**Penguin robot kit for classrooms**

**Who and why**
- Pupils from about ten build and program a small two-legged servo robot that looks and moves like a penguin.
- Teachers want something that moves in the first lessons and goes back in its box for the next class.

**What it does**
- Shuffles on a desk and bows forward 20°.
- Swings each flipper 80° fore and aft, and lifts it 80° sideways within half a second on batteries.
- Pushes a 10 g ball with a flipper.
- Senses a hand 100 mm ahead, left and right separately.
- Pupils' programs set and read back every joint's position.

**Limits**
- At most 220 mm tall and 1 kg with batteries.
- Stands on 200 × 150 mm of desk with flippers hanging.
- Dry indoor use. It will fall over on the desk and must survive.

**Must fit our range**
- M2 screws on an 8 mm grid; 4 mm rivets on a 6 mm grid.
- Three-wire joint leads, 2.5 mm pitch, 3 A.
- USB mini-B programming lead.
- AA cells giving 9 V (up to 14.5 × 50.5 mm each), or our 12 V, 10 A adapter with a 5.5 × 2.5 mm plug.

**Safety and handling**
- The battery compartment opens only with a tool, and its screws stay on the cover.
- A cell put in backwards makes no contact.
- One switch stops everything.
- Every lead can be unplugged on the finished robot.

**Business**
- 5,000 kits a year, middle price: cost matters, but the kit must last for years.
- We have a toolroom, moulding, presswork, machining, printing and electronics assembly. Outside suppliers cover castings, sheet metal, wood, motors, connectors and fasteners.

## Design

**What the movements ask of the joints**

I budget 820 g: legs 90 g each, shoulder links 12 g, arms 68 g and torso 480 g. The hips are sized for the brief's 1 kg.

- Bow: 1 kg less two 90 g legs leaves 0.82 kg above the hips, all taken at shoulder height, 86.5 mm up. 0.82 × 9.81 × 0.0865 × sin 20° = 0.24 N m, or 0.12 N m per hip.
- Flipper straight forward: 68 g about 36 mm from the shoulder axis gives 0.024 N m.
- Flipper level sideways: even with all 68 g at the tip, 82 mm out, 0.055 N m.
- Lifting 80° in 0.5 s needs 160°/s, or 27 rpm.

**1. Six axes and no knees**

Each leg gets one pitching hip. Each flipper gets a shoulder for fore and aft, and an arm axis for sideways. A knee built the same way adds 41.5 + 26 = 67.5 mm, which takes the 198 mm robot to 266 mm, over the limit. The price is that it cannot lift a foot and stand on the other: its centre line lies 2.7 mm outside each foot's inner edge. It has to shuffle with both feet down.

**2. One servo case, two gear trains**

Plain pulse-driven servos are cheaper, but do not report their position. I use bus servos with a potentiometer on the output. One case serves all six joints, so its tools make 30,000 sets a year.

- The 16 mm motor gives 15,000 rpm at 12 V. Five stages (29/9 × 43/11 × 27/9 × 26/10 × 23/9) give 251:1, so just over 59 rpm, and 45 rpm on 9 V.
- Stall torque at 1.4 A: 8.4 mN m × 251 × 0.71 = 1.5 N m. I rate the joint at a fifth, 0.3 N m, or 0.22 N m on cells. The hip needs 0.12.
- The shoulders leave out stages three and four, for 32:1 and a rated 0.04 N m (0.03 on cells). They give way more easily when a child pushes a flipper. The same train at the hips would fall short by a factor of four.
- The three middle stages share a centre distance of 10.8 mm, so two steel pins carry all the compound gears.

Wheels are moulded PA6-GF30, because wheel and pinion then come out as one piece. The small motor pinion is hobbed brass, pressed on its shaft.

**3. Hinges held on both sides**

If a shuffle rocks the full 1 kg onto one leg, the side moment is 9.81 × 0.0325 = 0.32 N m. Hung on the horn alone, the output's two bearings, 12.7 mm apart, would take it as a couple of 25 N. A U-shaped frame with cheeks about 42 mm apart takes it with 7.6 N at each side; the weight itself comes on top in both cases. One cheek is screwed to the horn; the other turns on an acetal bush and washer. Hips and arms are built so. The shoulder link hangs on its horn alone, since it carries only an arm.

**4. A torso of two plates**

Chest and back plate are the same 78.8 × 102.8 × 3 mm moulding, with M2 nut pockets on the 8 mm grid and rivet holes between. The shoulder servos and two hip angles tie them together, 38 mm apart. A closed body shell would be stiffer, but pupils could not rebuild it.

**5. Cells and controller on the back**

Cells between the plates would balance better, but changing them would mean taking the chest off. On the back, one lid reaches them. Six cells in one row need 87 mm plus walls; nested in two rows at 12.8 mm pitch they fit a box 81.6 mm wide. The weight behind brings the tipping angle to about 22° backward, an estimate to be tested, so stored motions stop at 18°.

Ribs beside each plus plate stand 0.6 mm proud and 6.3 mm apart. A cell's 5.5 mm pip passes between them; its flat end does not.

The pack's minus contact lies under the first cell, in the lower row, with its foot and rivet within 0.1 mm of the jacket. A plus contact there could short a rechargeable cell with a torn jacket, whose can is its minus pole. An alkaline cell's can is its plus pole, though, so with a torn jacket it shorts on the minus contact. This stays open: foot and rivet must move out from under the cell. The plus contact's foot lies under the last cell, in the upper row, 5 mm from the nearest can.

The controller sits above, its USB socket and adapter jack in the top edge. Two 2.8 mm ribs guard the switch knob when the robot falls on its back.

**6. Two eyes**

One central sensor cannot tell left from right. Each eye has an infrared emitter and a phototransistor 8 mm apart, with a wall between them.

**Making 5,000 kits**

- Frames, plates, feet, flippers and shells: injection-moulded ABS. Bent sheet would be strong enough, but moulded pockets also hold the nuts: they narrow from 4.15 to 3.8 mm, so a nut wedges and waits for its screw.
- Servo cases and horns: PBT-GF30, for stiff bearing seats and threads.
- Bushes, hinge washers and snap rivets: acetal, which slides and snaps well.
- Battery contacts: stamped phosphor bronze, nickel plated.
- Boards: FR4, assembled in house.
- Bought: motors, potentiometers, gear pins, connectors, switches, springs, screws and nuts.

**Leads and current**

- One lead runs from the controller to each hip servo and on to the shoulder above; another goes to each arm. A chain draws 2.9 A by estimate, but 3.1 A at the motors' listed stall of 1.5 A, over the leads' 3 A. Each port's resettable fuse trips at 3 A, so the servo boards must cap the current below that.
- Six stalled motors draw 6 × 1.4 + 0.4 = 8.8 A, within the adapter's 10 A.
- The cells have a 3 A resettable fuse, so on batteries only about two joints can stall at once.
- The switch turns off two transistors that feed everything; its own contacts carry little current.

**Order of assembly**

1. Servo: motor, potentiometer and board into the middle case; solder; rear cover; pins, greased gears and bush; gear cover; horn.
2. Leg servos into their base frames, then the feet, hip frames and hip angles; flippers to their base frames, then the arm servos.
3. Shoulder servos, their leads plugged in, with side frames and links to the back plate; then the legs.
4. Close the chest.
5. Arms, battery box, controller and head.
6. The remaining leads. Hip and arm plugs pass the cheek's round end with 0.35 mm to spare, so a servo's lead changes with its frame on.

**Check against the brief**

The model that follows still lacks three changes named here: the shoulder couplings, the spare head mounts and a safe minus contact. They hold up its release.

- Height: met, 198 mm to the eyes; their leads arch a few millimetres higher.
- Desk area: met, 162 mm wide and 118 mm deep, about 125 mm over the loose arm leads.
- Mass: met by estimate, 820 g.
- Bow: met, 22° in the stored motion. Shuffle: not shown. The stored motions hold none; a gait has to be worked out and tested.
- Flipper swing and lift: the joints allow 90° each, but the stored motions, which set the leads' slack, stop at 75° forward, 51° aft and, on the right, 78° sideways; slack for 80° has to be worked out and tested. The lift takes 0.3 s at full speed on cells; starting time is to be tested.
- Pushing a 10 g ball: to be tested. The flipper's tip hangs 35.5 mm above the desk, or about 29 mm in a 22° bow, and misses a smaller ball, so the buyer must name the diameter. The shoulder's margin on cells is thin, 0.024 against 0.03 N m.
- Sensing at 100 mm: to be tested.
- Setting and reading joints: met, by bus and potentiometer.
- Range leads: met, with a fuse at each port. USB, cells and adapter: met. M2 grid: met. Rivet grid: missed in chest and back plate, where the holes stand 8 mm apart, not 6, so a range part meets one only every 24 mm (3 × 8 = 4 × 6). Two spare head mounts therefore go into the kit: each screws to the M2 grid and takes two rivets 6 mm apart. Their four M2 × 8 screws pass 2.6 mm of mount and 3 mm of plate, which leaves 2.4 mm for a 1.6 mm nut.
- Battery cover: met, three screws held by retainers. Reversed cell: met by the ribs.
- One switch: met. There are no brakes, so the robot goes limp and may fall.
- Unplugging every lead: missed at the two shoulders, where the chest must come off. Each shoulder servo needs a short fixed tail, ending in a coupling that fingers reach from outside; its place is to be worked out, and it adds connectors.
- Surviving falls: to be tested.
- Lasting for years, and moving in the first lessons: not shown; wear and a class's building time are to be tested.
- Cost: not costed; due before release.

Other weak spots:

- At stall the last three gear stages see about 107 MPa on one tooth, an estimate to be tested. Moist PA6-GF30 breaks near 110 MPa, so the current cap must bring this well down; each servo's board switches off a blocked motor, which it knows by the current.
- Joint limits are in software only, and the leads' slack is sized for the stored motions.
- The servos are unsealed.
- A first cell put in backwards touches the pack's minus contact with its plus pip, and that contact's foot lies within 0.1 mm of its jacket. If the jacket is torn there too, a rechargeable cell could still short, until that foot is moved.

design.py (build123d, millimetres) builds the pieces and their assembly, and ends with product, the parts list, where each made piece names the folder of its shop programs. Part 1 of 3:

FILE: design.py
"""Penguin biped of a classroom robot kit: six bus servos, moulded frames, a controller, two infrared eyes."""
from collections import defaultdict
from math import acos, atan2, copysign, cos, degrees, hypot, pi, radians, sin, sqrt, tan

from build123d import *


DRAFT, LEAD_IN = 0.6, 0.3  # degrees on moulded walls, and the chamfer at bores and shaft ends
SHUT_OFF = 3  # degrees on the edges of notches where cavity and core shut on each other
CORNER_R, GATE_ROOM = 0.7, 0.6  # where a wall meets its floor, and the room for a gate's vestige

# Kit standard: M2 screws and nuts on an 8 mm grid, 4 mm rivets on a 6 mm grid
GRID, M2_HOLE, M2_HEAD_SEAT = 8, 2.2, 3.9
NUT_AF, NUT_H, NUT_POCKET, NUT_SEAT = 4, 1.6, 4.15, 3.8  # ISO 4032 nuts measure 3.82 to 4: each wedges between a pocket's mouth and its seat
FRAME_T, CENTRE_HOLE = 3, 8
RIVET_GRID, RIVET_HOLE, RIVET_SEAT, RIVET_SEAT_H = 6, 4, 5, 0.8
RIVET_L, RIVET_PIN_D, RIVET_BARB, RIVET_LEAN = 2 * FRAME_T, 2, 0.3, 0.14
RIVET_FLAT = 2.1  # on the rim of the sleeve's head, for its gate
RIVET_HEAD_D, RIVET_HEAD_H, PRY_GAP = 4.6, 1, 0.4  # the pin's head stands proud, with a groove under it for the kit's lever
CATCH_PLAY = 0.15  # a barb snaps this far past its ledge

# Servo case: output along z through the origin, the far end toward -y
CASE_HALF, CASE_HEAD, CASE_END, CASE_R, CASE_WALL = 12.3, 11.5, -37.8, 4.5, 1.4
SEAM_Z, ROOF_Z, TAB_Z, CROWN_Z, HORN_Z = 10.6, 14.5, 16, 19, 21
TAB_HALF, TAB_T, TAB_ROW, TAB_FIRST, TAB_END, END_HOLE_Y = 16, 1.8, 13.5, -6.5, -38.5, -36
CROWN_HALF, CROWN_END, ROOM_HALF = 10.3, -32.7, 9.9
SIDE_HOLES = [(s * TAB_ROW, TAB_FIRST - k * GRID) for s in (-1, 1) for k in range(4)]
END_HOLES = [(s * GRID, END_HOLE_Y) for s in (-1, 1)]
CASE_SCREWS = [(s * x, y) for x, y in ((9, 8), (10.4, -32.9)) for s in (-1, 1)]
CASE_SCREW_D, CASE_SCREW_L, CASE_SCREW_SEAT = 1.7, 29, 14.7
HORN_D, HORN_FLOOR, HORN_NUT_Z, HORN_SCREW_Z, HORN_HUB_D = 22, 16.3, 19.4, 18.8, 9
HORN_HOLES = [(GRID, 0), (0, GRID), (-GRID, 0), (0, -GRID)]  # 4 x M2 on a 16 circle
IDLER_NUT_Z, IDLER_SCREW_Z = 17.4, 22
SLOT_RIB_X, SLOT_RIB_Y, SLOT_RIB_R, SLOT_RIB_L = -1.5, 2.31, 0.45, 2.5  # crush ribs in the tabs' nut slots, from the nut's axis

# Servo drive
DECK_T, PIN_D, PIN_L, PIN_A_FOOT, PIN_SEAT = 1.3, 2, 16, 0.8, 2.04
MOTOR_D, MOTOR_FLATS, MOTOR_L, MOTOR_BOSS_D, MOTOR_SHAFT_D = 16, 13, 14.4, 6, 1
# Teeth, pins and output bush are greased as the gears go in. The train then passes 71%, and the 1.4 A of a stall give 1.5 N m;
# that bends the last three stages to 107 MPa on one tooth, the rated torque to 21.
STAGES = [(0.3, 9, 29), (0.4, 11, 43), (0.6, 9, 27), (0.6, 10, 26), (0.8, 9, 23)]  # module, pinion, wheel: 251:1, or 32:1 without the third and fourth
LAYERS = [(1.5, 2.5), (2.7, 3.7), (3.9, 5.3), (5.5, 8.8), (9, 14.3)]  # faces of each stage's wheel
SHIFT, ADDENDUM, DEDENDUM, ROOT_ROUND, BACKLASH, PRESSURE_ANGLE, END_PLAY = 0.26, 0.92, 1.2, 0.45, 0.06, 25, 0.1
# Under each compound wheel, the radius of its gate and the diameter of the pocket that sinks it. The first runs over a groove in the deck, the second over free room
GEAR_GATES, GATE_SUNK, GATE_GROOVE = [(2.4, 0), (3.3, 0), (3.6, 2.4), (4.6, 2.4)], GATE_ROOM - 2 * END_PLAY, 1.4
PINION_Z = LAYERS[0][0] - END_PLAY, LAYERS[0][1] + 0.6
CENTRES = [m * (a + b) / 2 for m, a, b in STAGES]
PIN_A_X, PIN_B_X = -1.5, 1.9  # the pins stand staggered, which makes room for large wheels
PIN_A = PIN_A_X, -sqrt(CENTRES[4] ** 2 - PIN_A_X ** 2)
PIN_B = PIN_B_X, PIN_A[1] - sqrt(CENTRES[1] ** 2 - (PIN_B_X - PIN_A_X) ** 2)
MOTOR_Y = PIN_B[1] - sqrt(CENTRES[0] ** 2 - PIN_B_X ** 2)
AXLES = [(0, MOTOR_Y), PIN_B, PIN_A, PIN_B, PIN_A, (0, 0)]  # of each stage's pinion, and of the output
PEG_D, PEG_L, PEG_BOSS_D = 1.6, 2, 3.4  # two pegs locate each cover
GEAR_COVER_PEGS, REAR_COVER_PEGS = [(10.2, -10.5), (-10.2, -26.5)], [(-10.2, -26.5), (10.2, -26.5)]
SHAFT_D, HUB_Z, SHAFT_TOP, COLLAR_Z, BUSH_D, BUSH_FLANGE_D, WHEEL_ROOM_D = 6, 13.6, 17.7, 4, 11.2, 13.4, 20
SPLINE_ROOT_D, SPLINE_TIP_D, SPLINE_WIDTHS = 5.4, 6.8, [2.1] + [1.5] * 5
POT_W, POT_H, POT_SHAFT_D, POT_FLAT = 9.6, 4.5, 3, 1
POT_LEGS = [(x, 5.4) for x in (-2.5, 0, 2.5)]
HOOK_W, HOOK_T, HOOK_REACH, HOOK_Z = 1.5, 1.6, 1, -POT_H - CATCH_PLAY  # two hooks across from its legs back the potentiometer as the output gear is pressed on
SERVO_BOARD_T, SERVO_BOARD_HALF, SERVO_BOARD_END = 1, 10.5, -21.4
SERVO_LAMP = (4, 8)
MOTOR_HOLES, MOTOR_TAG_Y, MOTOR_TAG_H, MOTOR_WIRE_D = [(x, -20) for x in (-4.5, 4.5)], 1, 1.8, 0.8  # a wire runs from each tag on the motor's back to its hole in the board
SERVO_SOCKET_Y = -14  # the plugs go in and out past the round end of a hinge frame's cheek
SERVO_SOCKETS, REAR_CROWN_Y = [(x, SERVO_SOCKET_Y) for x in (5, -5)], SERVO_SOCKET_Y - 3.6

# Sockets: width, thickness, height. Bus: Molex 5267 and 5268; sensors and radio: JST PH. A plug stands PLUG_PROUD out of its socket
BUS_SOCKET, SENSOR_SOCKET, BATTERY_SOCKET, RADIO_SOCKET, PLUG_PROUD = (9.9, 4.9, 5.9), (11.9, 4.5, 6), (7.8, 4.9, 5.9), (9.9, 4.8, 6), 2
BUS_PITCH, SENSOR_PITCH, BATTERY_PITCH, BUS_TAIL, RADIO_TAIL = 2.5, 2, 3.5, 2, 1.6  # an angled socket is longer by its tail
# Pin 1 comes first: (x, y) under an upright socket, (x, z) under one that lies
BUS_PINS, BUS_LEGS = ([(k * BUS_PITCH, at) for k in (-1, 0, 1)] for at in (-0.65, -0.7))
SENSOR_PINS, RADIO_LEGS = [(k * SENSOR_PITCH, 0.55) for k in range(-2, 3)], [((k - 1.5) * SENSOR_PITCH, -0.25) for k in range(4)]
BUS_WIRES, SENSOR_WIRES, BATTERY_WIRES = (3, BUS_PITCH, 1.2), (5, SENSOR_PITCH, 0.9), (2, BATTERY_PITCH, 1.5)  # count, pitch, diameter
CRIMP_DEPTH, PLUG_GRIP = 5.8, 0.02

# Frames
FRAME_HALF, EAR_HOLE_Z, EAR_SEAT, FRAME_BEVEL = 12.5, 5.5, 1, 1.8
CHEEK_OUT, CHEEK_R, CHEEK_SEAT, FLANGE_H = 24.5, 11.4, 1.2, 7.5
IDLER_FLANGE_Z = CHEEK_OUT + 0.25
WINDOW_X, WINDOW_HALF, WINDOW_LEAN = 17, 5.15, 10  # a cable window; its inner edge leans, for the halves of the mould to shut on
HIP_REACH, SHOULDER_REACH, SHOULDER_DROP = 26, 24, 13.5
FRAME_HOLES = [(x, y) for x in (-GRID, 0, GRID) for y in (-GRID, 0, GRID) if x or y]
PLATE_COLUMNS, PLATE_ROWS, PLATE_RIM, PLATE_POCKET, ANGLE_HOLE_Z = 10, 13, 3.4, 1.7, 3
ANGLE_H, ANGLE_BLOCK, ANGLE_FOOT_T, ANGLE_SPAN = 6.5, 5.5, 2.5, (-18, 4.2)  # the joiner between the plates and a hip frame; x runs outward from the leg's middle
ANGLE_SCREWS, ANGLE_PEGS = [(x, y) for x in (-GRID, 0) for y in (-GRID, GRID)], [(-2 * GRID, y) for y in (-GRID, GRID)]
FOOT_HALF, FOOT_TOE, FOOT_HEEL, FOOT_H, FOOT_RIM, FOOT_SEAT = 29.8, -67.3, 31.5, 8.3, 2.4, 1.4
FOOT_SCREWS = [(x, y) for x in (-GRID, GRID) for y in (-GRID, GRID)]  # from below
FLIPPER_L, FLIPPER_T, FLIPPER_HOLE_Z, FLIPPER_OUT = 40.5, 4, 18.5, 13
FLIPPER_SCREWS = [(x, y) for x in (-GRID, 0) for y in (-GRID, GRID)]

# Skeleton
FRAME_D = -END_HOLE_Y + EAR_HOLE_Z  # servo axis to the outer face of its base frame
LEG_X, HIP_Z = 32.5, FRAME_T + FRAME_D
WEB_Z = HIP_Z + HIP_REACH
PLATE_Y = TAB_ROW + EAR_HOLE_Z  # inner faces of chest and back plate
ROW_Z = [WEB_Z + ANGLE_HOLE_Z + k * GRID for k in range(PLATE_ROWS)]
SHOULDER_X, SHOULDER_Z = 2.5 * GRID, ROW_Z[9] + TAB_FIRST - GRID
ANGLE_BOLTS = [2.5 * GRID, 3.5 * GRID]
SHOULDER_POSE = {"left": -1, "right": 5}  # degrees, hand forward
ARM_POSE = {"left": 12.5, "right": 7.7}  # degrees out from hanging

# Head
HEAD_Y, HEAD_Z = 0.5, SHOULDER_Z + FRAME_D
MOUNT_T, MOUNT_SEAT = 4, 1.4  # the head's mount, with its screws and rivets
MOUNT_SCREWS = [(GRID - SHOULDER_X, y) for y in (-GRID, GRID)]
MOUNT_RIVETS = [(-RIVET_GRID, HEAD_Y + y) for y in (0, RIVET_GRID)]
BEAK_HINGE, BEAK_GAPE, BEAK_EAR, BEAK_KNUCKLE = (-6.4, -3.2), 27, (12.6, 15), (9.8, 12.6)
EYE_X, EYE_HALF, EYE_FRONT, EYE_LIP, EYE_REAR, EYE_H, EYE_WALL = 12, 9, -11, -8, 12.5, 12.8, 1.3
LENS_X, LENS_Z, CATCH_Z = 4, 7.3, 1.4
EYE_PEG_L = 1.2  # clocks an eye on the beak
OPTIC_Y, OPTIC_LEG, EYE_SOCKET_Y, EYE_BOARD_T = -4.2, 1.27, 8.8, 1  # the eye's inside

# Controller and battery box: x across, y up, z back from the back plate
PACK_HALF, PACK_GAP, SHELL_WALL = 40.7, 2, 1.5
CTL_Z, CTL_H, CTL_WAIST, CTL_WAIST_HALF, CTL_SEAM, CTL_D = 128.5, 56, 36.5, 32.5, 11.2, 20.5
CTL_BOARD_T, CTL_FLANGE_T, CTL_FLANGE_Y, CTL_SCREW_SEAT, SCOOP_HALF = 1.6, 3, 6, 5, 19.5  # the controller's inside
CTL_SCREWS = [(s * x, y) for x, y in ((37.8, 47.8), (27.5, 5)) for s in (-1, 1)]
CTL_MOUNTS = [(s * 4.5 * GRID, ROW_Z[k] - CTL_Z) for s in (-1, 1) for k in (8, 11)]
CTL_LUGS, LUG_HOLE = [(s * 38.8, CTL_H - 1.9) for s in (-1, 1)], 1.8
CTL_FACE, WELL_HALF, WELL_TOP = 17.2, 24.5, 42  # round the keys the lid is sunk to the mouths of the sensor sockets
BASE_POSTS, LID_POSTS = [(-20, 43), (0, 15)], [(-27, 50), (17, 50)]
JACK_X, BATTERY_X, TOP_BUS_X, RADIO_X, USB_X = 26.7, 8, -3.6, -15.8, -27
JACK, USB = (9, 7.2, 11), (7.7, 3.9, 9.2)  # width, height, length
USB_PEGS, USB_PEG_D, USB_TABS = [(x, 3.35) for x in (-2.2, 2.2)], 1, [(x, z) for x in (-4.3, 4.3) for z in (0.75, 6.2)]  # USB mini-B: across, and from its back
PORT_MOUTH, TOP_BUS_MOUTH = CTL_H - 0.3, CTL_H - 0.7
SIDE_SOCKET_X, SIDE_SOCKET_Y = CTL_WAIST_HALF + 0.5, (14.5, 27)  # their mouths stand out of the wall
SENSOR_X, SENSOR_Y = 20.5, (8.25, 20.75, 33.25)
SENSOR_PORTS = [(s * SENSOR_X, y) for s in (-1, 1) for y in SENSOR_Y]
BUTTONS = [(0, 23), (0, 7), (-8.5, 15), (8.5, 15), (-12.5, 26), (12.5, 26)]  # up, down, left, right, mode, start
LAMPS = [(x, 45.6) for x in (-12, -9, -6, -3, 0, 3)]
# Legs of the sockets that lie on the board (across, and from the socket's back)
JACK_LEGS, BATTERY_LEGS = [(0, 0.8), (0, 7.4), (3.6, 4.2)], [(s * BATTERY_PITCH / 2, 0.6) for s in (1, -1)]
SWITCH_LEGS, LEG_L, POWER_HOLE, PIN_HOLE = [(k * 2.5, 0) for k in (-1, 0, 1)], 2.6, 1.2, 0.9
SWITCH_KNOB, SWITCH_TRAVEL, SWITCH_GUARD = 1.5, 2, 2.8
SWITCH_AT, BUZZER_AT, MIC_AT = (-29, 42.5), (28, 41.1), (-14, 6.2)
BOX_Z, BOX_H, BOX_D, BOX_WALL = 71.5, 56.5, 25.6, 1.4  # the battery box
CELL_D, CELL_L, CELL_PITCH, CELL_Z = 14.3, 50.3, 12.8, (11.15, 18.15)  # AA cells, nested in two rows
BOX_FLOOR, SADDLE_TOP = PACK_GAP + SHELL_WALL, CELL_Z[1] - CELL_D / 2 - 0.05
BOX_RIB_T, SADDLE_Y, DIVIDER_OFF = 1.2, (-15, 10.5), 4.5  # dividers beside the axes of the upper cells tie the end walls against the springs
DIVIDER_X = [k * CELL_PITCH + s * DIVIDER_OFF for k, s in ((-1.5, -1), (-1.5, 1), (0.5, -1), (0.5, 1), (2.5, -1))]
BOX_MOUNTS = [(s * 4.5 * GRID, ROW_Z[k] - BOX_Z - BOX_H / 2) for s in (-1, 1) for k in (2, 4)]
EAR_Y, EAR_R, EAR_H, EAR_NUT_Z, EAR_WELL_Z = BOX_H / 2 + 2.9, 3.3, 8, 21.1, 22.3  # each lid screw has a nut under a web, and a well over it for its retainer
BOX_EARS = [(-37, EAR_Y), (37, EAR_Y), (0, -EAR_Y)]
CONTACT_T, CONTACT_R, CONTACT_HALF, CONTACT_Y, END_RIVET = 0.3, 0.9, 3, 21.3, 4.6  # END_RIVET: off its cell's axis
CONTACT_FOOT, CONTACT_HOLE = 4.2, 2.05  # rivet to the start of the bend
CONTACT_TOP, CONTACT_LINK, CONTACT_TIP = 23.5, 20.5, 8  # heights in the box: top edge, underside of the link, end of the hanging plate
TAG_Y, TAG_HALF, TAG_HOLE = -6.3, 1.5, 1.2  # an end contact's solder tag
CONTACT_FACE = CONTACT_Y + CONTACT_FOOT + CONTACT_R
POLE_GUARD = 0.6  # ribs stand this proud of each plus plate: they pass the pip of an R6 cell (5.5 across, 1 high) and stop its flat end
SPRING_FREE, SPRING_FITTED = 6.5, 2 * CONTACT_FACE - CELL_L  # 2.3 to 3.6 fitted on cells of 50.5 to 49.2
END_RIVETS = [(END_RIVET + k * CELL_PITCH, CONTACT_Y) for k in (-2.5, 2.5)]  # minus, plus: the first lies close under a lower cell, whose can is minus too
BRIDGE_RIVETS = [(k * CELL_PITCH, CONTACT_Y) for k in (-1.5, 0.5)] + [(k * CELL_PITCH, -CONTACT_Y) for k in (-1.5, 0.5, 2.5)]  # under the upper cells
WIRE_GRIP = (19, 25.4)  # each battery wire lies between two ribs here, behind the box


# ---------------------------------------------------------------- places, sketches and features

X, Y, Z, WORLD, FLIP = Vector(1, 0, 0), Vector(0, 1, 0), Vector(0, 0, 1), Location(), Rot(0, 180, 0)


def frame(origin, x_dir, z_dir):
    return Plane(origin, x_dir, z_dir).location


def point(place, *at):
    return (place * Pos(*at)).position


def way(place, direction):
    return point(place, direction) - place.position


def pin_holes(seat, pins, lying=False):
    """Where the pins of a socket on that seat meet its board, in the order of their numbers."""
    return [tuple(point(seat, *((x, 0, at) if lying else (x, at, 0))))[:2] for x, at in pins]


def rect(x0, x1, y0, y1, r=0):
    with BuildSketch() as sketch:
        with Locations(((x0 + x1) / 2, (y0 + y1) / 2)):
            RectangleRounded(abs(x1 - x0), abs(y1 - y0), r) if r else Rectangle(abs(x1 - x0), abs(y1 - y0))
    return sketch.sketch


def outline(*corners):
    """A closed outline through (x, y) or (x, y, corner radius)."""
    points = [c[:2] for c in corners]
    area = sum(a[0] * b[1] - a[1] * b[0] for a, b in zip(points, points[1:] + points[:1]))
    with BuildSketch() as sketch:
        Polygon(*(points if area > 0 else points[::-1]), align=None)
        for x, y, r in (c for c in corners if len(c) == 3):
            fillet(sketch.vertices().sort_by_distance((x, y, 0))[0], r)
    return sketch.sketch


def symmetric(*corners):
    """An outline from its right half."""
    return outline(*corners, *((-c[0], *c[1:]) for c in reversed(corners)))


def discs(points, d):
    with BuildSketch() as sketch:
        with Locations(*points):
            Circle(d / 2)
    return sketch.sketch


def hexagons(points, af, turn=0):
    with BuildSketch() as sketch:
        with Locations(*points):
            RegularPolygon(af / 2, 6, major_radius=False, rotation=turn)
    return sketch.sketch


def prism(sketch, z0, z1, draft=0, on=Plane.XY):
    """The sketch, true to size at z0 above the plane, drawn out to z1 and narrowing by the draft."""
    solids = [Solid.extrude(face, (0, 0, abs(z1 - z0))) for face in sketch.faces()]
    if draft:
        solids = [s.draft([f for f in s.faces() if abs(f.normal_at().Z) < 0.5], Plane.XY, draft) for s in solids]
    return Part() + ([(s if z1 > z0 else s.mirror(Plane.XY)).moved(on.location * Pos(0, 0, z0)) for s in solids])


def pad(sketch, z0, z1, draft=0, on=Plane.XY):
    add(prism(sketch, z0, z1, draft, on).solids())


def pocket(sketch, z0, z1, draft=0, on=Plane.XY):
    add(prism(sketch, z0, z1, draft, on).solids(), mode=Mode.SUBTRACT)


def hollow_out(floor, *hollows):
    """Hollows that have a radius where their walls meet the floor."""
    hollow = Part() + hollows
    add(hollow.fillet(CORNER_R, hollow.edges().filter_by_position(Axis.Z, floor - 0.01, floor + 0.01)).solids(), mode=Mode.SUBTRACT)


def trim(sketch, z0, z1, draft=0, on=Plane.XY):
    add(prism(sketch, z0, z1, draft, on).solids(), mode=Mode.INTERSECT)


def turned(*corners):
    """A body of revolution about z from its (radius, z) outline."""
    revolve(Plane.XZ * outline(*corners), Axis.Z)


def grid(columns, rows, pitch, at=(0, 0)):
    return [(at[0] + (i - (columns - 1) / 2) * pitch, at[1] + (j - (rows - 1) / 2) * pitch) for i in range(columns) for j in range(rows)]


def bore(points, d, z0, z1, draft=0):
    """Round holes with a lead-in at their mouth, z0."""
    pocket(discs(points, d), z0, z1, draft)
    pocket(discs(points, d + 2 * LEAD_IN), z0, z0 + copysign(LEAD_IN + 0.1, z1 - z0), 45)


def peg(sketch, z0, z1, draft=0):
    """A stub with a lead-in at its end, z1."""
    pad(sketch, z0, z1, draft)
    rims = edges(Select.LAST).filter_by_position(Axis.Z, z1 - 0.01, z1 + 0.01)
    chamfer(rims, LEAD_IN)


def nut_pockets(points, z0, z1):
    """Hexagons in ABS, which narrow to their seat at z1: a nut wedges there and waits for its screw."""
    pocket(hexagons(points, NUT_POCKET), z0, z1, degrees(atan2((NUT_POCKET - NUT_SEAT) / 2, abs(z1 - z0))))


def ribbed_nut_pocket(at, af, z0, z1, turn):
    """A hexagon in glass-filled plastic, clear of its nut, which three crush ribs hold without straining the wall. A flat without a rib faces that angle."""
    rib_d, grip = 0.9, (NUT_AF - NUT_SEAT) / 2
    pocket(hexagons([at], af + 0.3, turn + 30), z0, z1, 2)
    ribs = [Vector(at) + Vector((af + rib_d) / 2 - grip, 0).rotate(Axis.Z, turn + k) for k in (60, 180, 300)]
    pad(discs(ribs, rib_d), z1, z0, 3.5)


def rivet_holes(points, z0, z1, lower_seat=RIVET_SEAT_H):
    pocket(discs(points, RIVET_HOLE), z0, z1)
    pocket(discs(points, RIVET_SEAT), z1, z1 - RIVET_SEAT_H)
    if lower_seat:
        pocket(discs(points, RIVET_SEAT), z0, z0 + lower_seat)


def teeth(stage, pinion):
    """Involute teeth with fully rounded roots, about the origin: a tooth of the pinion and a gap of the wheel face each other."""
    module, count, shift = STAGES[stage][0], STAGES[stage][2 - pinion], SHIFT if pinion else -SHIFT
    (x0, y0), (x1, y1) = AXLES[stage], AXLES[stage + 1]
    first = degrees(atan2(y1 - y0, x1 - x0)) + (0 if pinion else 180 + 180 / count)
    pitch_r, alpha = module * count / 2, radians(PRESSURE_ANGLE)
    base_r, root_r, tip_r = pitch_r * cos(alpha), pitch_r + module * (shift - DEDENDUM), pitch_r + module * (shift + ADDENDUM)
    involute = lambda r: tan(acos(min(base_r / r, 1))) - acos(min(base_r / r, 1))
    half = lambda r: (module * (pi / 2 + 2 * shift * tan(alpha)) - BACKLASH / 2) / (2 * pitch_r) + involute(pitch_r) - involute(r)
    low_r = max(base_r, root_r + ROOT_ROUND * module)
    at = lambda r, side, k: Vector(r, 0).rotate(Axis.Z, first + 360 * k / count + side * degrees(half(r)))
    with BuildSketch() as sketch:
        with BuildLine():
            for k in range(count):
                for side in (-1, 1):
                    ThreePointArc(at(low_r, side, k), at((low_r + tip_r) / 2, side, k), at(tip_r, side, k))
                RadiusArc(at(tip_r, -1, k), at(tip_r, 1, k), -tip_r)
                ThreePointArc(at(low_r, 1, k), at(root_r, 0, k + 0.5), at(low_r, -1, k + 1))
        make_face()
    return sketch.sketch


# ---------------------------------------------------------------- servo

def case_outline(inset=0):
    return symmetric((CASE_HALF - inset, CASE_END + inset, max(2 - inset, 0.8)), (CASE_HALF - inset, CASE_HEAD - inset, CASE_R - inset))


def motor_outline(play=0):
    return Pos(0, MOTOR_Y) * (discs([(0, 0)], MOTOR_D + 2 * play) & rect(-MOTOR_D, MOTOR_D, -MOTOR_FLATS / 2 - play, MOTOR_FLATS / 2 + play))


def outward(at, sketch):
    """The sketch at a tab's hole, its x turned toward the tab's open side."""
    return Pos(*at) * Rot(0, 0, -90 if at in END_HOLES else 0 if at[0] > 0 else 180) * sketch


def nut_slot(at):
    """Open outward. The nut slides in freely between the tab and two ledges; at the end two tapered crush ribs hold it by its flats."""
    corner, seat, mouth, top = NUT_POCKET / 2 / cos(pi / 6), NUT_POCKET / 2, NUT_POCKET / 2 + 0.15, TAB_Z - TAB_T
    slot = prism(outline((-corner, 0), (-corner / 2, -seat), (4, -mouth), (4, mouth), (-corner / 2, seat)), top, top - NUT_H - 0.15)
    ribs = [Solid.make_cone(SLOT_RIB_R, SLOT_RIB_R / 3, SLOT_RIB_L, Plane((SLOT_RIB_X, s * SLOT_RIB_Y, top - NUT_H / 2), z_dir=X)) for s in (-1, 1)]
    return outward(at, slot - ribs)


def ledge_gap(at):
    """Passes the screw's tip between the ledges of a nut slot."""
    return prism(outward(at, rect(-1.3, 5, -1.3, 1.3, 1.1)), SEAM_Z, TAB_Z - TAB_T - NUT_H, DRAFT)


def cover_shell(crown_from, pegs):
    """What gear cover and rear cover share: shell, crown, mounting tabs and locating pegs."""
    pad(case_outline(0.1), SEAM_Z, TAB_Z, DRAFT)
    pad(symmetric((11.2, TAB_END), (TAB_HALF, -33.7), (TAB_HALF, -2.8), (TAB_HALF - 1, -1.8)), SEAM_Z, TAB_Z, DRAFT)
    pad(rect(-CROWN_HALF, CROWN_HALF, CROWN_END, crown_from, 1.5), TAB_Z, CROWN_Z, 8)
    fillet(edges().group_by(Axis.Z)[-1], 0.7)
    pocket(rect(-ROOM_HALF, ROOM_HALF, -30.2, CASE_HEAD - 1.5, 2.5), SEAM_Z, ROOF_Z, DRAFT)
    pocket(motor_outline(0.2), SEAM_Z, ROOF_Z, DRAFT)
    pocket(rect(-7.4, 7.4, -31, min(crown_from - 1.7, -15.2), 1), ROOF_Z, CROWN_Z - 1.5, DRAFT)
    pad(discs(CASE_SCREWS[:2], 4.2) + discs(pegs, PEG_BOSS_D), ROOF_Z + 0.5, SEAM_Z, DRAFT)
    peg(discs(pegs, PEG_D), SEAM_Z, SEAM_Z - PEG_L)
    for at in SIDE_HOLES + END_HOLES:
        add([nut_slot(at), ledge_gap(at)], mode=Mode.SUBTRACT)
    pocket(discs(SIDE_HOLES + END_HOLES, M2_HOLE), TAB_Z, TAB_Z - TAB_T)
    for x, y in SIDE_HOLES:
        if y < TAB_FIRST:  # notches between the tabs
            pocket(rect(x * 0.95, x * 1.3, y + GRID / 2 - 0.65, y + GRID / 2 + 0.65), TAB_Z, SEAM_Z, DRAFT)


def make_gear_cover():
    with BuildPart() as cover:
        cover_shell(-6, GEAR_COVER_PEGS)
        pocket(discs([(0, 0)], HORN_D + 0.7), CROWN_Z, TAB_Z, 1)
        pocket(rect(-7.4, 7.4, -26.6, -17.6, 0.5), CROWN_Z, CROWN_Z - 0.15)  # label recess
        pocket(discs([(0, 0)], WHEEL_ROOM_D + 0.1), SEAM_Z, ROOF_Z, DRAFT)
        bore([(0, 0)], BUSH_D, ROOF_Z, TAB_Z)
        for s in (-1, 1):  # cored beside the horn
            pocket(outline((s * 4.4, -17), (s * 4.4, -12.4), (s * 8.3, -10.3), (s * 8.3, -17)), ROOF_Z, CROWN_Z - 1.5, DRAFT)
        pad(discs([PIN_B], 4.4), CROWN_Z - 1.5, LAYERS[4][0], DRAFT)
        bore([PIN_A], PIN_SEAT, ROOF_Z, PIN_A_FOOT + PIN_L + 0.15)
        bore([PIN_B], PIN_SEAT, LAYERS[4][0], PIN_L + 0.2)
        pocket(discs(CASE_SCREWS, CASE_SCREW_D + 0.15), SEAM_Z, TAB_Z)
        pocket(discs(CASE_SCREWS, 3.3), CROWN_Z, CASE_SCREW_SEAT, DRAFT)
    return cover.part


def make_rear_cover():
    with BuildPart() as cover:
        cover_shell(REAR_CROWN_Y, REAR_COVER_PEGS)
        pad(discs([(0, 0)], 10), TAB_Z, CROWN_Z, 2)  # idler boss
        pad(discs([(0, 0)], 8.6), ROOF_Z, SEAM_Z + 0.8, DRAFT)  # collar that keeps the nut from falling into the case
        pocket(hexagons([(0, 0)], 6.1), SEAM_Z, ROOF_Z, DRAFT)
        ribbed_nut_pocket((0, 0), 5.5, ROOF_Z, IDLER_NUT_Z, 30)
        pocket(discs([(0, 0)], 3.2), IDLER_NUT_Z, CROWN_Z)
        x, y = SERVO_SOCKETS[0]
        pocket(rect(-x - 5.2, x + 5.2, y - 2.65, y + 2.65), SEAM_Z, TAB_Z, DRAFT)  # window for both sockets
        pocket(discs([(-SERVO_LAMP[0], SERVO_LAMP[1])], 2), ROOF_Z, TAB_Z)
        pocket(discs(CASE_SCREWS, 0.8 * CASE_SCREW_D), SEAM_Z, 15)
    return cover.part


def hook_outline(side, back=0):
    edge = -POT_W / 2 - 0.05
    return rect(side * (POT_W / 2 - HOOK_W), side * POT_W / 2, edge - back, edge + HOOK_REACH)


def hook_window(side):
    """The opening in the deck through which the cavity forms a hook's ledge."""
    return prism(hook_outline(side), HOOK_Z, DECK_T, -SHUT_OFF)


def make_middle_case():
    with BuildPart() as case:
        pad(case_outline(-0.05), -SEAM_Z, SEAM_Z, DRAFT)
        hollow_out(DECK_T, prism(case_outline(CASE_WALL + 0.1), SEAM_Z, DECK_T, DRAFT))  # gear room
        hollow_out(0, prism(case_outline(CASE_WALL), -SEAM_Z, 0, DRAFT))  # motor room
        for z0, z1, pegs in ((DECK_T, SEAM_Z, GEAR_COVER_PEGS), (0, -SEAM_Z, REAR_COVER_PEGS)):
            pad(discs(CASE_SCREWS[:2], 4.2) + discs(pegs, PEG_BOSS_D), z0, z1, DRAFT)
            bore(pegs, PEG_D + 0.06, z1, z1 - copysign(PEG_L + 1, z1))
            for s in (-1, 1):
                pad(outline((s * 11.5, -31), (s * 8.5, -31, 1.5), (s * 8.5, -37), (s * 11.5, -37)), z0, z1, DRAFT)
        pocket(discs([(0, 0)], WHEEL_ROOM_D + 0.2), SEAM_Z, LAYERS[4][0] - 0.4, DRAFT)
        for s in (-1, 1):
            for y in (2, -16.5):  # seats of the board
                pad(rect(s * 9.4, s * 11.5, y - 0.6, y + 0.6), 0, SERVO_BOARD_T - SEAM_Z, DRAFT)
            # ribs hold the motor: one beside it, and one on its flat against turning
            ribs = rect(s * (MOTOR_D / 2 + 0.03), s * 11.5, MOTOR_Y - 0.9, MOTOR_Y + 0.9) + rect(s * 3, s * 4.2, -37, MOTOR_Y - MOTOR_FLATS / 2 - 0.03)
            add(prism(ribs, 0, -8, DRAFT) - prism(motor_outline(0.5), -8, -7.4, 45))
            pad(rect(s * (POT_W / 2 + 0.05), s * (POT_W / 2 + 1.55), -4, 4), 0, -2, 8)
            pad(hook_outline(s, HOOK_T), 0, HOOK_Z - HOOK_T, DRAFT)
            add(hook_window(s), mode=Mode.SUBTRACT)
        add(prism(discs([(0, 0)], 9), DECK_T, COLLAR_Z) - prism(discs([PIN_A], 18.2), LAYERS[0][1], COLLAR_Z))  # collar, cut back for the second gear
        pad(discs([PIN_A], 4.4), DECK_T, LAYERS[1][0] - END_PLAY)
        gate_circle = 2 * GEAR_GATES[0][0]
        pocket(discs([PIN_B], gate_circle + GATE_GROOVE), DECK_T, DECK_T - GATE_SUNK)  # groove for the first gear's gate, round the boss of its pin
        pad(discs([PIN_B], gate_circle - GATE_GROOVE), DECK_T - GATE_SUNK, LAYERS[0][0] - END_PLAY)
        bore([(0, 0)], SHAFT_D + 0.12, COLLAR_Z, 0, DRAFT)
        bore([(0, MOTOR_Y)], MOTOR_BOSS_D + 0.05, 0, DECK_T)
        bore([PIN_A], PIN_SEAT, LAYERS[1][0] - END_PLAY, PIN_A_FOOT)
        bore([PIN_B], PIN_SEAT, LAYERS[0][0] - END_PLAY, 0)  # this pin stands on the motor's face
        for s in (-1, 1):
            pocket(discs(CASE_SCREWS, CASE_SCREW_D + 0.3), s * SEAM_Z, DECK_T / 2, DRAFT)
    return case.part


def compound_gear(wheel, pinion):
    """The wheel of one stage under the pinion of a later one."""
    (z0, z1), top, (gate_r, pocket_d) = LAYERS[wheel], LAYERS[pinion][1] + END_PLAY, GEAR_GATES[wheel]
    with BuildPart() as gear:
        pad(teeth(wheel, False), z0, z1)
        hub_top = z1 if pinion == wheel + 1 else LAYERS[pinion][0] - END_PLAY
        if hub_top > z1:
            pad(discs([(0, 0)], 9.4), z1, hub_top, 0.5)
        pad(teeth(pinion, True), hub_top, top)
        bore([(0, 0)], PIN_D + 0.08, z0, top)
        if pocket_d:
            pocket(discs([(gate_r, 0)], pocket_d), z0, z0 + GATE_SUNK, 20)
    return gear.part


def make_first_gear():
    return compound_gear(0, 1)


def make_second_gear():
    return compound_gear(1, 2)


def make_third_gear():
    return compound_gear(2, 3)


def make_fourth_gear():
    return compound_gear(3, 4)


def make_fast_gear():
    return compound_gear(1, 4)


def make_gear_spacer():
    """Holds the first gear down where the fast servo has no third gear."""
    with BuildPart() as spacer:
        pad(discs([(0, 0)], 4.6), LAYERS[2][0], LAYERS[3][1] + END_PLAY, DRAFT)
        bore([(0, 0)], PIN_D + 0.2, LAYERS[2][0], LAYERS[4][0])
    return spacer.part


def pot_shaft_section(play=0):
    return discs([(0, 0)], POT_SHAFT_D + play) & rect(-2, 2, -2, POT_FLAT + play / 2)


def horn_shaft_section(play=0):
    """Six splines; the wide one lets the horn go on one way only."""
    splines = [Rot(0, 0, 90 + 60 * k) * rect(0, SPLINE_TIP_D, -(w + play) / 2, (w + play) / 2) for k, w in enumerate(SPLINE_WIDTHS)]
    return discs([(0, 0)], SPLINE_TIP_D + play) & (discs([(0, 0)], SPLINE_ROOT_D + play) + splines)


def make_output_gear():
    (z0, z1), foot, socket_top, rib_d = LAYERS[4], GATE_ROOM, 8.5, 0.6  # the gate on the journal's end clears the potentiometer
    with BuildPart() as gear:
        pad(teeth(4, False), z0, z1)
        pocket(discs([(0, 0)], 12.4), z0, z0 + 1.6)  # cored between rim and hub
        pad(discs([(0, 0)], 7.6), z0 + 1.6, COLLAR_Z + END_PLAY, DRAFT)
        peg(discs([(0, 0)], SHAFT_D), COLLAR_Z + END_PLAY, foot, DRAFT)
        pocket(discs([(0, 0)], BUSH_FLANGE_D + 0.4), z1, HUB_Z)
        add(prism(horn_shaft_section(), HUB_Z, SHAFT_TOP) & prism(discs([(0, 0)], SPLINE_TIP_D + 2 * (SHAFT_TOP - HUB_Z - 0.5)), HUB_Z, SHAFT_TOP, 45))
        pocket(pot_shaft_section(0.3), foot, socket_top, DRAFT)
        pocket(pot_shaft_section(0.3 + 2 * LEAD_IN), foot, foot + LEAD_IN + 0.1, 45)
        reach = rib_d / 2 - 0.065  # three crush ribs take all play off the potentiometer's shaft
        pad(discs([(-0.65, POT_FLAT + reach), (0.65, POT_FLAT + reach), (0, -POT_SHAFT_D / 2 - reach)], rib_d), socket_top, foot + 0.8, DRAFT)
        pocket(discs([(0, 0)], 2.1), SHAFT_TOP, 10)
    return gear.part


def make_pinion():
    with BuildPart() as pinion:
        pad(teeth(0, True), *PINION_Z)
        pocket(discs([(0, 0)], MOTOR_SHAFT_D), 0, 5)
    return pinion.part


def make_output_bush():
    """Its flange is trapped between the output gear and the cover; crush ribs centre it in the cover, whatever the two have shrunk."""
    inner, r, flange, z0, z1 = HORN_HUB_D / 2 + 0.08, BUSH_D / 2 - 0.12, BUSH_FLANGE_D / 2, HUB_Z + END_PLAY, HORN_FLOOR - END_PLAY
    with BuildPart() as bush:
        turned((inner, z0), (flange, z0), (flange, ROOF_Z), (r, ROOF_Z), (r, z1 - 0.3), (r - 0.1, z1), (inner + LEAD_IN, z1), (inner, z1 - LEAD_IN))
        pocket(rect(flange - GATE_SUNK, BUSH_FLANGE_D, -flange, flange), z0, ROOF_Z)  # a flat for the gate, whose vestige then clears the output gear
        with PolarLocations(r - 0.1, 8):
            with Locations((0, 0, ROOF_Z)):
                Cone(0.26, 0.16, TAB_Z - ROOF_Z - 0.1, align=(Align.CENTER, Align.CENTER, Align.MIN))
    return bush.part


def make_horn():
    r, hub, foot = HORN_D / 2, HORN_HUB_D / 2, HUB_Z
    with BuildPart() as horn:
        turned((0, foot), (hub - 0.3, foot), (hub, foot + 0.3), (hub, HORN_FLOOR), (r, HORN_FLOOR), (r - 0.05, HORN_Z - 0.3), (r - 0.35, HORN_Z), (0, HORN_Z))
        pocket(horn_shaft_section(0.06), foot, SHAFT_TOP)
        pocket(discs([(0, 0)], SPLINE_TIP_D + 2 * LEAD_IN), foot, foot + 1.1, 45)
        pocket(discs([(0, 0)], 2.8), SHAFT_TOP, HORN_Z)
        pocket(discs([(0, 0)], 5.4), HORN_Z, HORN_SCREW_Z)
        for k, at in enumerate(HORN_HOLES):
            ribbed_nut_pocket(at, NUT_AF, HORN_FLOOR, HORN_NUT_Z, 90 * k)
        pocket(discs(HORN_HOLES, M2_HOLE), HORN_NUT_Z, HORN_Z)
        pocket(discs(grid(2, 2, 10.6), 4), HORN_FLOOR, HORN_NUT_Z - 0.2)
    return horn.part


SERVO_BOARD = [(SERVO_BOARD_HALF, SERVO_BOARD_END), (SERVO_BOARD_HALF, 5.4), (7.6, 5.4), (6.4, 6.6), (6.4, 9.6)]  # right half
SERVO_SEATS = [frame((x, y, 0), X, -Z) for x, y in SERVO_SOCKETS]  # the sockets hang under the board
SERVO_BUS_HOLES = [pin_holes(seat, BUS_PINS) for seat in SERVO_SEATS]


def make_servo_board():
    with BuildPart() as board:
        pad(symmetric(*SERVO_BOARD), 0, SERVO_BOARD_T)
        pocket(discs(sum(SERVO_BUS_HOLES, POT_LEGS + MOTOR_HOLES), PIN_HOLE), 0, SERVO_BOARD_T)
    return board.part


def make_idler_washer():
    with BuildPart() as washer:
        pad(discs([(0, 0)], 16), CROWN_Z + 0.05, HORN_Z - 0.05)
        pocket(discs([(0, 0)], CENTRE_HOLE + 0.1), CROWN_Z, HORN_Z)
    return washer.part


def make_idler_bush():
    r, flange = CENTRE_HOLE / 2 - 0.1, IDLER_FLANGE_Z
    with BuildPart() as bush:
        turned((1.6, CROWN_Z), (r - 0.4, CROWN_Z), (r - 0.05, CROWN_Z + 0.4), (r, flange), (5.8, flange), (5.8, flange + 0.8), (5.5, flange + 1.1), (3, flange + 1.1), (2.95, IDLER_SCREW_Z), (1.6, IDLER_SCREW_Z))
    return bush.part


# ---------------------------------------------------------------- frames

def make_perforated_plate():
    pockets = grid(PLATE_COLUMNS, PLATE_ROWS, GRID)
    x, y = pockets[-1][0] + PLATE_RIM, pockets[-1][1] + PLATE_RIM
    with BuildPart() as plate:
        pad(rect(-x, x, -y, y, PLATE_RIM), 0, FRAME_T)
        chamfer(plate.edges().group_by(Axis.Z)[-1], 0.3)
        nut_pockets(pockets, FRAME_T, FRAME_T - PLATE_POCKET)
        pocket(discs(pockets, M2_HOLE), 0, FRAME_T)
        rivet_holes(grid(PLATE_COLUMNS - 1, PLATE_ROWS - 1, GRID), 0, FRAME_T)
    return plate.part


def servo_frame(wall_h):
    """A base with two ears at each end, which straddle the servo's tabs."""
    top, ears = EAR_HOLE_Z + 3, [(s * GRID, EAR_HOLE_Z) for s in (-1, 1)]
    pad(symmetric((FRAME_HALF - 0.05, 0), (FRAME_HALF, FRAME_BEVEL), (FRAME_HALF - 0.05, EAR_HOLE_Z), (9.7, top, 1), (6.3, top, 1), (4.6, wall_h)), -CROWN_Z, CROWN_Z, on=Plane.YZ)
    trim(symmetric((CROWN_Z - FRAME_BEVEL, 0), (CROWN_Z, FRAME_BEVEL), (CROWN_Z, top)), -15, 15, on=Plane.XZ)
    pocket(rect(-TAB_HALF - 0.06, TAB_HALF + 0.06, -15, 15), top, FRAME_T, DRAFT)
    pocket(discs(ears, M2_HOLE), -CROWN_Z, CROWN_Z, on=Plane.YZ)
    for s in (-1, 1):
        pocket(discs(ears, M2_HEAD_SEAT), s * CROWN_Z, s * (CROWN_Z - EAR_SEAT), on=Plane.YZ)
        pocket(rect(s * 11.6, s * 14.8, -4, 4, 0.5), 0, FRAME_T)  # cable windows
    pocket(discs([(0, 0)], CENTRE_HOLE), 0, FRAME_T)
    pocket(discs(FRAME_HOLES, M2_HOLE), 0, FRAME_T)
    nut_pockets(FRAME_HOLES, FRAME_T, FRAME_T - NUT_H)


def make_base_frame():
    with BuildPart() as frame:
        servo_frame(6.7)
        for s in (-1, 1):  # index slit
            pocket(rect(s * 15.5, s * 20, 3.1, 4.4), 7, FRAME_T, DRAFT)
    return frame.part


def make_side_frame():
    with BuildPart() as frame:
        servo_frame(5.8)
        pocket(discs([(x * 2 * GRID, y * GRID) for x in (-1, 1) for y in (-1, 1)], 2.4), 0, 1.5)  # clear the tips of screws in the plate
    return frame.part


def tangent(point, side):
    """Where a line from the point touches the round end of a cheek."""
    turn = atan2(point[1], point[0]) + side * acos(CHEEK_R / hypot(*point))
    return CHEEK_R * cos(turn), CHEEK_R * sin(turn)


def cable_window(reach, drop, side):
    inner, outer, sill = side * WINDOW_X, side * (CHEEK_OUT + 1.5), reach - FLANGE_H
    section = outline((inner, reach), (inner + side * FLANGE_H * tan(radians(WINDOW_LEAN)), sill), (outer, sill), (outer, reach))
    return prism(section, -30, 30, on=Plane.XZ) & prism(rect(0, outer, drop - WINDOW_HALF, drop + WINDOW_HALF), reach, sill, DRAFT)


def hinge_frame(reach, drop, cheek, corner_r):
    """A U that turns about x: the web lies at z = reach, its middle at y = drop. cheek: the corners of a cheek from right to left."""
    edge, under, lean = reach - FLANGE_H, reach - FRAME_T, tan(radians(DRAFT))
    inside = lambda z: HORN_Z + (HORN_D / 2 - z) * lean  # the cheeks lean by the draft; the horn screws spring one flat with 15 N
    with BuildSketch() as side:
        with BuildLine():
            Polyline(tangent(cheek[0], -1), *cheek, tangent(cheek[-1], 1))
            ThreePointArc(tangent(cheek[-1], 1), (0, -CHEEK_R), tangent(cheek[0], -1))
        make_face()
    pad(side.sketch, -CHEEK_OUT, CHEEK_OUT, on=Plane.YZ)
    pocket(symmetric((inside(-15), -15), (inside(reach + 1), reach + 1)), -30, 30, on=Plane.XZ)
    web = prism(Pos(drop, 0) * symmetric((FRAME_HALF - 0.1, edge - 6), (FRAME_HALF, edge), (FRAME_HALF - 0.1, reach)), -22, 22, on=Plane.YZ)
    arch = symmetric((inside(0) + 1, 0), (inside(edge - 4), edge - 4, corner_r), (HORN_Z - 4, edge, corner_r))
    add(web - prism(arch, -30, 30, on=Plane.XZ))
    trim(symmetric((CHEEK_OUT, -15), (CHEEK_OUT, reach - 6), (CHEEK_OUT - 6, reach)), -30, 30, on=Plane.XZ)
    room = prism(symmetric((inside(0), 0), (inside(under - 3.5), under - 3.5), (HORN_Z - 3.6, under)), -30, 30, on=Plane.XZ)
    add(room & prism(rect(-23, 23, drop - 10.8, drop + 10.8), edge - 5, under, DRAFT), mode=Mode.SUBTRACT)
    for s in (-1, 1):
        gusset = prism(outline((s * 11.5, under + 0.5), (s * 18, under - 3.5, 9), (s * 21.5, under - 13), (s * 21.5, under - 2), (s * 17, under + 0.5)), -30, 30, on=Plane.XZ)
        for y in (drop - 5.7, drop + 5.7):
            add(gusset & prism(rect(-25, 25, y - 0.75, y + 0.75), reach, 0, DRAFT))
        add(cable_window(reach, drop, s), mode=Mode.SUBTRACT)
        pocket(discs(HORN_HOLES, 4.8), s * CHEEK_OUT, s * (CHEEK_OUT - 0.3), on=Plane.YZ)
        pocket(discs(HORN_HOLES, M2_HEAD_SEAT), s * CHEEK_OUT, s * (CHEEK_OUT - CHEEK_SEAT), on=Plane.YZ)
        pocket(discs([(0, 0)], CENTRE_HOLE) + discs(HORN_HOLES, M2_HOLE), s * CHEEK_OUT, s * (HORN_Z - 0.1), on=Plane.YZ)
    holes = [(x, drop + y) for x, y in FRAME_HOLES]
    pocket(discs([(0, drop)], CENTRE_HOLE), under, reach)
    pocket(discs(holes + [(x, drop + y) for x in (-2 * GRID, 2 * GRID) for y in (-GRID, GRID)], M2_HOLE), under - 0.5, reach)
    nut_pockets(holes, under, under + NUT_H)


def make_hip_frame():
    edge = HIP_REACH - FLANGE_H
    with BuildPart() as frame:
        hinge_frame(HIP_REACH, 0, [(FRAME_HALF, edge), (FRAME_HALF - 0.1, HIP_REACH), (0.1 - FRAME_HALF, HIP_REACH), (-FRAME_HALF, edge)], 4)
        pocket(discs([(y, 12) for y in (-GRID, GRID)], 2), -CHEEK_OUT, CHEEK_OUT, on=Plane.YZ)
    return frame.part


def make_shoulder_frame():
    top, low, edge = SHOULDER_DROP + FRAME_HALF, SHOULDER_DROP - FRAME_HALF, SHOULDER_REACH - FLANGE_H
    with BuildPart() as frame:
        hinge_frame(SHOULDER_REACH, SHOULDER_DROP, [(top - 0.15, 5.8), (top, edge), (top - 0.1, SHOULDER_REACH), (low + 0.1, SHOULDER_REACH), (low + 0.1 - 0.1 * 4.5 / FLANGE_H, SHOULDER_REACH - 4.5)], 0.5)
        pocket(discs([(16, 8.5)], 2), -CHEEK_OUT, CHEEK_OUT, on=Plane.YZ)
    return frame.part

def make_hip_angle():
    """A double angle between chest and back plate. A pilot and two pegs locate it on the web of a hip frame (at z = 0)."""
    (x0, x1), block, bolts = ANGLE_SPAN, PLATE_Y - ANGLE_BLOCK, [(x - LEG_X, ANGLE_HOLE_Z) for x in ANGLE_BOLTS]
    corner, seat, mouth = NUT_POCKET / 2 / cos(pi / 6), NUT_SEAT / 2, NUT_POCKET / 2 + 0.15
    with BuildPart() as angle:
        pad(rect(x0, x1, -PLATE_Y - 1, PLATE_Y + 1), 0, ANGLE_H, DRAFT)
        trim(rect(-30, 30, -PLATE_Y, PLATE_Y), 0, ANGLE_H)
        pocket(symmetric((block - 6, ANGLE_FOOT_T + 1), (block, ANGLE_H)), -30, 30, on=Plane.YZ)
        pocket(rect(x0 + 1.5, x1 - 1.5, -block - 0.5, block + 0.5), ANGLE_H, ANGLE_FOOT_T, DRAFT)
        peg(discs([(0, 0)], CENTRE_HOLE - 0.1) + discs(ANGLE_PEGS, M2_HOLE - 0.1), 0, -2)
        pocket(discs([(0, 0)], 5), ANGLE_FOOT_T, -2, DRAFT)
        pocket(discs(ANGLE_SCREWS, M2_HOLE), 0, ANGLE_FOOT_T)
        for s in (-1, 1):
            pocket(rect(-0.8, x1 - 1.5, s * block, s * (PLATE_Y - 1.75)), ANGLE_H, ANGLE_FOOT_T, DRAFT)  # cored
            pocket(discs(bolts, M2_HOLE), s * PLATE_Y, s * block, on=Plane.XZ)
            for x, z in bolts:  # a nut wedges in each slot, and stands on its floor
                slot = Pos(x, z) * outline((0, -corner), (seat, -corner / 2 - 0.1), (mouth, ANGLE_H - z), (-mouth, ANGLE_H - z), (-seat, -corner / 2 - 0.1))
                add(prism(slot, -PLATE_Y, PLATE_Y, on=Plane.XZ) & prism(rect(x0, x1, s * (PLATE_Y - 1.73), s * (PLATE_Y - 1.95 - NUT_H)), ANGLE_H, 0, DRAFT), mode=Mode.SUBTRACT)
    return angle.part


def foot_outline(inset=0):
    x = FOOT_HALF - inset
    return symmetric((x, FOOT_TOE + inset, 12 - inset), (x, 13 - inset * 0.25, 8 - inset), (20.5 - inset * 0.6, FOOT_HEEL - inset, 5 - inset))


def make_foot():
    both = lambda *points: [(s * x, y) for x, y in points for s in (-1, 1)]
    bosses = both((27.4, -57.3), (27.4, 1))
    with BuildPart() as foot:
        pad(foot_outline(), FOOT_H, 0, 1)
        fillet(foot.edges().group_by(Axis.Z)[0], 1.2)
        pocket(foot_outline(FOOT_RIM), FOOT_H, FRAME_T, 1)
        fillet(foot.edges().filter_by_position(Axis.Z, FRAME_T - 0.1, FRAME_T + 0.1), 0.8)
        pad(discs(bosses, 4.4), FRAME_T, FOOT_H, 1)
        pocket(discs(bosses, 2), FOOT_H, FRAME_T)
        pocket(discs(both((8, -58.2), (14, -42.7), (2.3, -42.7), (14, -31), (2.3, -31), (5.8, -24), (16.5, 24)) + FOOT_SCREWS, M2_HOLE), 0, FRAME_T)
        pocket(discs(FOOT_SCREWS, M2_HEAD_SEAT), 0, FOOT_SEAT)
        for x, y in both((22.3, -46.5), (22.3, 10.7)):  # strap slots
            pocket(rect(x - 3.3, x + 3.3, y - 1.4, y + 1.4), 0, FRAME_T)
    return foot.part


def flipper_foot(x):
    """Thickness of the flipper's foot, which thins with the draft."""
    return FRAME_T - (FLIPPER_OUT - FLIPPER_T - x) * tan(radians(DRAFT))


def make_flipper():
    """The blade hangs along -z on the +x side of a foot that bolts under a base frame."""
    inner, holes = FLIPPER_OUT - FLIPPER_T, [(y, z - FLIPPER_HOLE_Z) for y, z in FRAME_HOLES]
    tip_holes = [(k * GRID, 3.5 - FLIPPER_L) for k in (-1, 0, 1)]
    with BuildPart() as flipper:
        pad(symmetric((FRAME_HALF, -FLIPPER_L, 2), (FRAME_HALF, 1)), FLIPPER_OUT, -12, DRAFT, on=Plane.YZ)
        split(bisect_by=Plane.XY, keep=Keep.BOTTOM)
        pocket(outline((-13, -flipper_foot(-13)), (inner, -FRAME_T, 1.5), (inner, -45), (-13, -45)), -15, 15, on=Plane.XZ)
        for k in (-1, 0, 1):  # three bays between ribs
            pocket(rect(k * 7.9 - 2.9, k * 7.9 + 2.9, 1.3 - FLIPPER_L, -4.8, 1.2), inner, inner + 2.2, DRAFT, on=Plane.YZ)
        pad(hexagons(holes, 6.2, 30) + discs([(0, -FLIPPER_HOLE_Z)], 10.4), inner + 2.2, inner, DRAFT, on=Plane.YZ)
        pocket(hexagons(holes, NUT_POCKET, 30), inner, inner + 2.2, DRAFT, on=Plane.YZ)
        pocket(discs([(0, -FLIPPER_HOLE_Z)], CENTRE_HOLE) + discs(holes, M2_HOLE) + discs(tip_holes, 3), inner, FLIPPER_OUT, DRAFT, on=Plane.YZ)
        pocket(discs(FLIPPER_SCREWS, M2_HOLE), 0, -FRAME_T)
    return flipper.part


# ---------------------------------------------------------------- head

def make_head_mount():
    """Takes the head from the M2 grid to the rivet grid."""
    with BuildPart() as mount:
        pad(rect(-16, -1.5, -11.5, 11.5, 2), MOUNT_T, 0, DRAFT)
        rivet_holes(MOUNT_RIVETS, 0, MOUNT_T, RIVET_SEAT_H + MOUNT_T - FRAME_T)
        pocket(discs(MOUNT_SCREWS, M2_HOLE), 0, MOUNT_T)
        pocket(discs(MOUNT_SCREWS, M2_HEAD_SEAT), MOUNT_T, MOUNT_T - MOUNT_SEAT)
        pocket(rect(-14.3, -10.2, -4.6, 4.6, 0.8), MOUNT_T, 1.8)
        pocket(rect(-8.6, -3.2, -9.8, -3.6, 0.8), MOUNT_T, 1.8)
    return mount.part


def rivet_plate(columns, rows):
    x, y = columns * RIVET_GRID / 2, rows * RIVET_GRID / 2
    pad(rect(-x - 0.4, x + 0.4, -y - 0.4, y + 0.4, 3), 0, FRAME_T)


def make_head_plate():
    with BuildPart() as plate:
        rivet_plate(7, 3)
        rivet_holes(grid(7, 3, RIVET_GRID), 0, FRAME_T)
    return plate.part


def lug_slot(side):
    return prism(rect(side * 16.6, side * 20.3, -1.3, 1.5), 10, 6, on=Plane.XZ)


def make_head_bracket():
    """Two fingers reach a row further back, so that two rows of rivets carry the beak."""
    fingers, eye_rivets = [(s * EYE_X, 2 * RIVET_GRID) for s in (-1, 1)], [(s * EYE_X, -RIVET_GRID) for s in (-1, 1)]
    with BuildPart() as bracket:
        pad(symmetric((21.5, -9), (21.5, 9.4, 3)), 0, FRAME_T)
        for x, y in fingers:
            pad(rect(x - 3.6, x + 3.6, y - RIVET_GRID, y + 3.6, 3), 0, FRAME_T)
        for s in (-1, 1):  # slotted lugs at the front corners
            pad(rect(s * 15.4, s * 21.5, -9, -5), 0, -2.6)
            add(lug_slot(s), mode=Mode.SUBTRACT)
        rivet_holes([(x, y) for x, y in grid(7, 3, RIVET_GRID) if abs(x) < 15 or y >= 0] + fingers, 0, FRAME_T)
        for x, y in eye_rivets:  # notches clear the heads of the eyes' rivets
            pocket(rect(x - RIVET_SEAT / 2, x + RIVET_SEAT / 2, y - RIVET_GRID, y + RIVET_SEAT / 2, RIVET_SEAT / 2 - 0.1), FRAME_T, FRAME_T - RIVET_HEAD_H - 0.1)
    return bracket.part


def make_upper_beak():
    """Its origin is the middle of the row of holes that carries the eyes."""
    tip, (y, z) = -34.6, BEAK_HINGE
    with BuildPart() as beak:
        pad(symmetric((9.3, tip), (9.3, -16), (BEAK_EAR[1], -10), (BEAK_EAR[1], 3.3, 2), (9.3, 3.3), (9.3, RIVET_GRID + 3.3, 2)), 0, FRAME_T)
        pocket(outline((tip, 1), (tip + 1.8, FRAME_T), (tip, FRAME_T)), -10, 10, on=Plane.YZ)
        pad(rect(-9.3, 9.3, tip, tip + 1.6), 0, -1.6)
        pad(rect(-0.5, 8.6, tip + 0.3, tip + 1.6), -1.6, -2.8)  # tooth
        for s in (-1, 1):
            pad(outline((y - 3.1, 0), (y - 3, z - 3, 1), (y + 3, z - 3, 1), (y + 3.1, 0)), s * (BEAK_EAR[0] - 0.05), s * BEAK_EAR[1], on=Plane.YZ)
            pocket(rect(s * 9.5, s * BEAK_EAR[0], y - 4, y + 4), -7, 0, DRAFT / 2)
            add(prism(rect(s * 2.51, s * 3.49, tip + 3, -3.3), 0, -3, DRAFT) & prism(outline((tip + 2, 0), (-21, -2.9), (0, -2.9), (0, 0)), -4, 4, on=Plane.YZ))  # rib between the holes
            pocket(discs([BEAK_HINGE], RIVET_SEAT), s * BEAK_EAR[1], s * (BEAK_EAR[1] - RIVET_SEAT_H), on=Plane.YZ)
        pocket(discs([BEAK_HINGE], RIVET_HOLE), -16, 16, on=Plane.YZ)
        rivet_holes(grid(3, 7, RIVET_GRID, (0, -2 * RIVET_GRID)) + [(-EYE_X, 0), (EYE_X, 0)], 0, FRAME_T)
        pocket(discs([(s * EYE_X, -RIVET_GRID) for s in (-1, 1)], RIVET_HOLE), FRAME_T, FRAME_T - EYE_PEG_L - GATE_ROOM)  # for the eyes' pegs
    return beak.part


def make_lower_beak():
    """Its origin is on the hinge."""
    top, under, wide = -3.4, -5.2, BEAK_KNUCKLE[1] - 0.05
    with BuildPart() as beak:
        pad(symmetric((9.3, -25.7), (9.3, -3), (wide, -3), (wide, 3)), under, top)
        for s in (-1, 1):
            pad(outline((-3, top), (3, top), (2.92, 2.95, 2.85), (-2.92, 2.95, 2.85)), s * (BEAK_KNUCKLE[0] - 0.03), s * wide, on=Plane.YZ)
        pocket(rect(-BEAK_KNUCKLE[0] - 0.03, BEAK_KNUCKLE[0] + 0.03, -4, 4), 3, top, DRAFT)
        pocket(discs([(0, 0)], RIVET_HOLE), -16, 16, on=Plane.YZ)
        rivet_holes(grid(3, 4, RIVET_GRID, (0, -13.5)), under, top, 0)
    return beak.part


def make_rivet_sleeve():
    """Its two legs lean in toward their ends: they clamp the pin, which straightens them in the hole. The barbs stand out only the way that the legs can give."""
    r, barb, knee = RIVET_HOLE / 2 + 0.04, RIVET_SEAT_H - RIVET_L - CATCH_PLAY, -1.6
    lean = RIVET_LEAN * (knee - barb) / (knee + RIVET_L)
    with BuildPart() as sleeve:
        turned((RIVET_PIN_D / 2, 0), (2.45, 0), (2.45, -RIVET_SEAT_H), (r, -RIVET_SEAT_H), (r, knee), (RIVET_HOLE / 2 - lean, barb), (r + RIVET_BARB, barb), (r + RIVET_BARB, barb - 0.1), (r - 0.15, -RIVET_L), (RIVET_PIN_D / 2 - RIVET_LEAN, -RIVET_L), (RIVET_PIN_D / 2, knee))
        pocket(rect(-3, 3, -3, 3) - rect(-r - RIVET_BARB - 0.05, r + RIVET_BARB + 0.05, 0.05 - r, r - 0.05, r - 0.1), -RIVET_L, barb)
        pocket(rect(-0.5, 0.5, -3, 3), -RIVET_L, -1)
        pocket(rect(RIVET_FLAT, 3, -3, 3), 0, -RIVET_SEAT_H)
    return sleeve.part


def make_rivet_pin():
    r, head, neck = RIVET_PIN_D / 2, RIVET_HEAD_D / 2, 1.5
    with BuildPart() as pin:
        turned((0, RIVET_HEAD_H), (head - 0.15, RIVET_HEAD_H), (head, RIVET_HEAD_H - 0.15), (head, PRY_GAP), (neck, PRY_GAP), (neck, 0), (r, 0), (r, 0.6 - RIVET_L), (r - LEAD_IN, 0.1 - RIVET_L), (0, 0.1 - RIVET_L))
    return pin.part


def eye_catches():
    return [(s * LENS_X - 1.8, s * LENS_X + 1.8) for s in (-1, 1)]


def catch_windows(y0, y1):
    return [prism(rect(x0 - 0.15, x1 + 0.15, CATCH_Z - CATCH_PLAY, CATCH_Z + 1.3), -y0, -y1, on=Plane.XZ) for x0, x1 in eye_catches()]
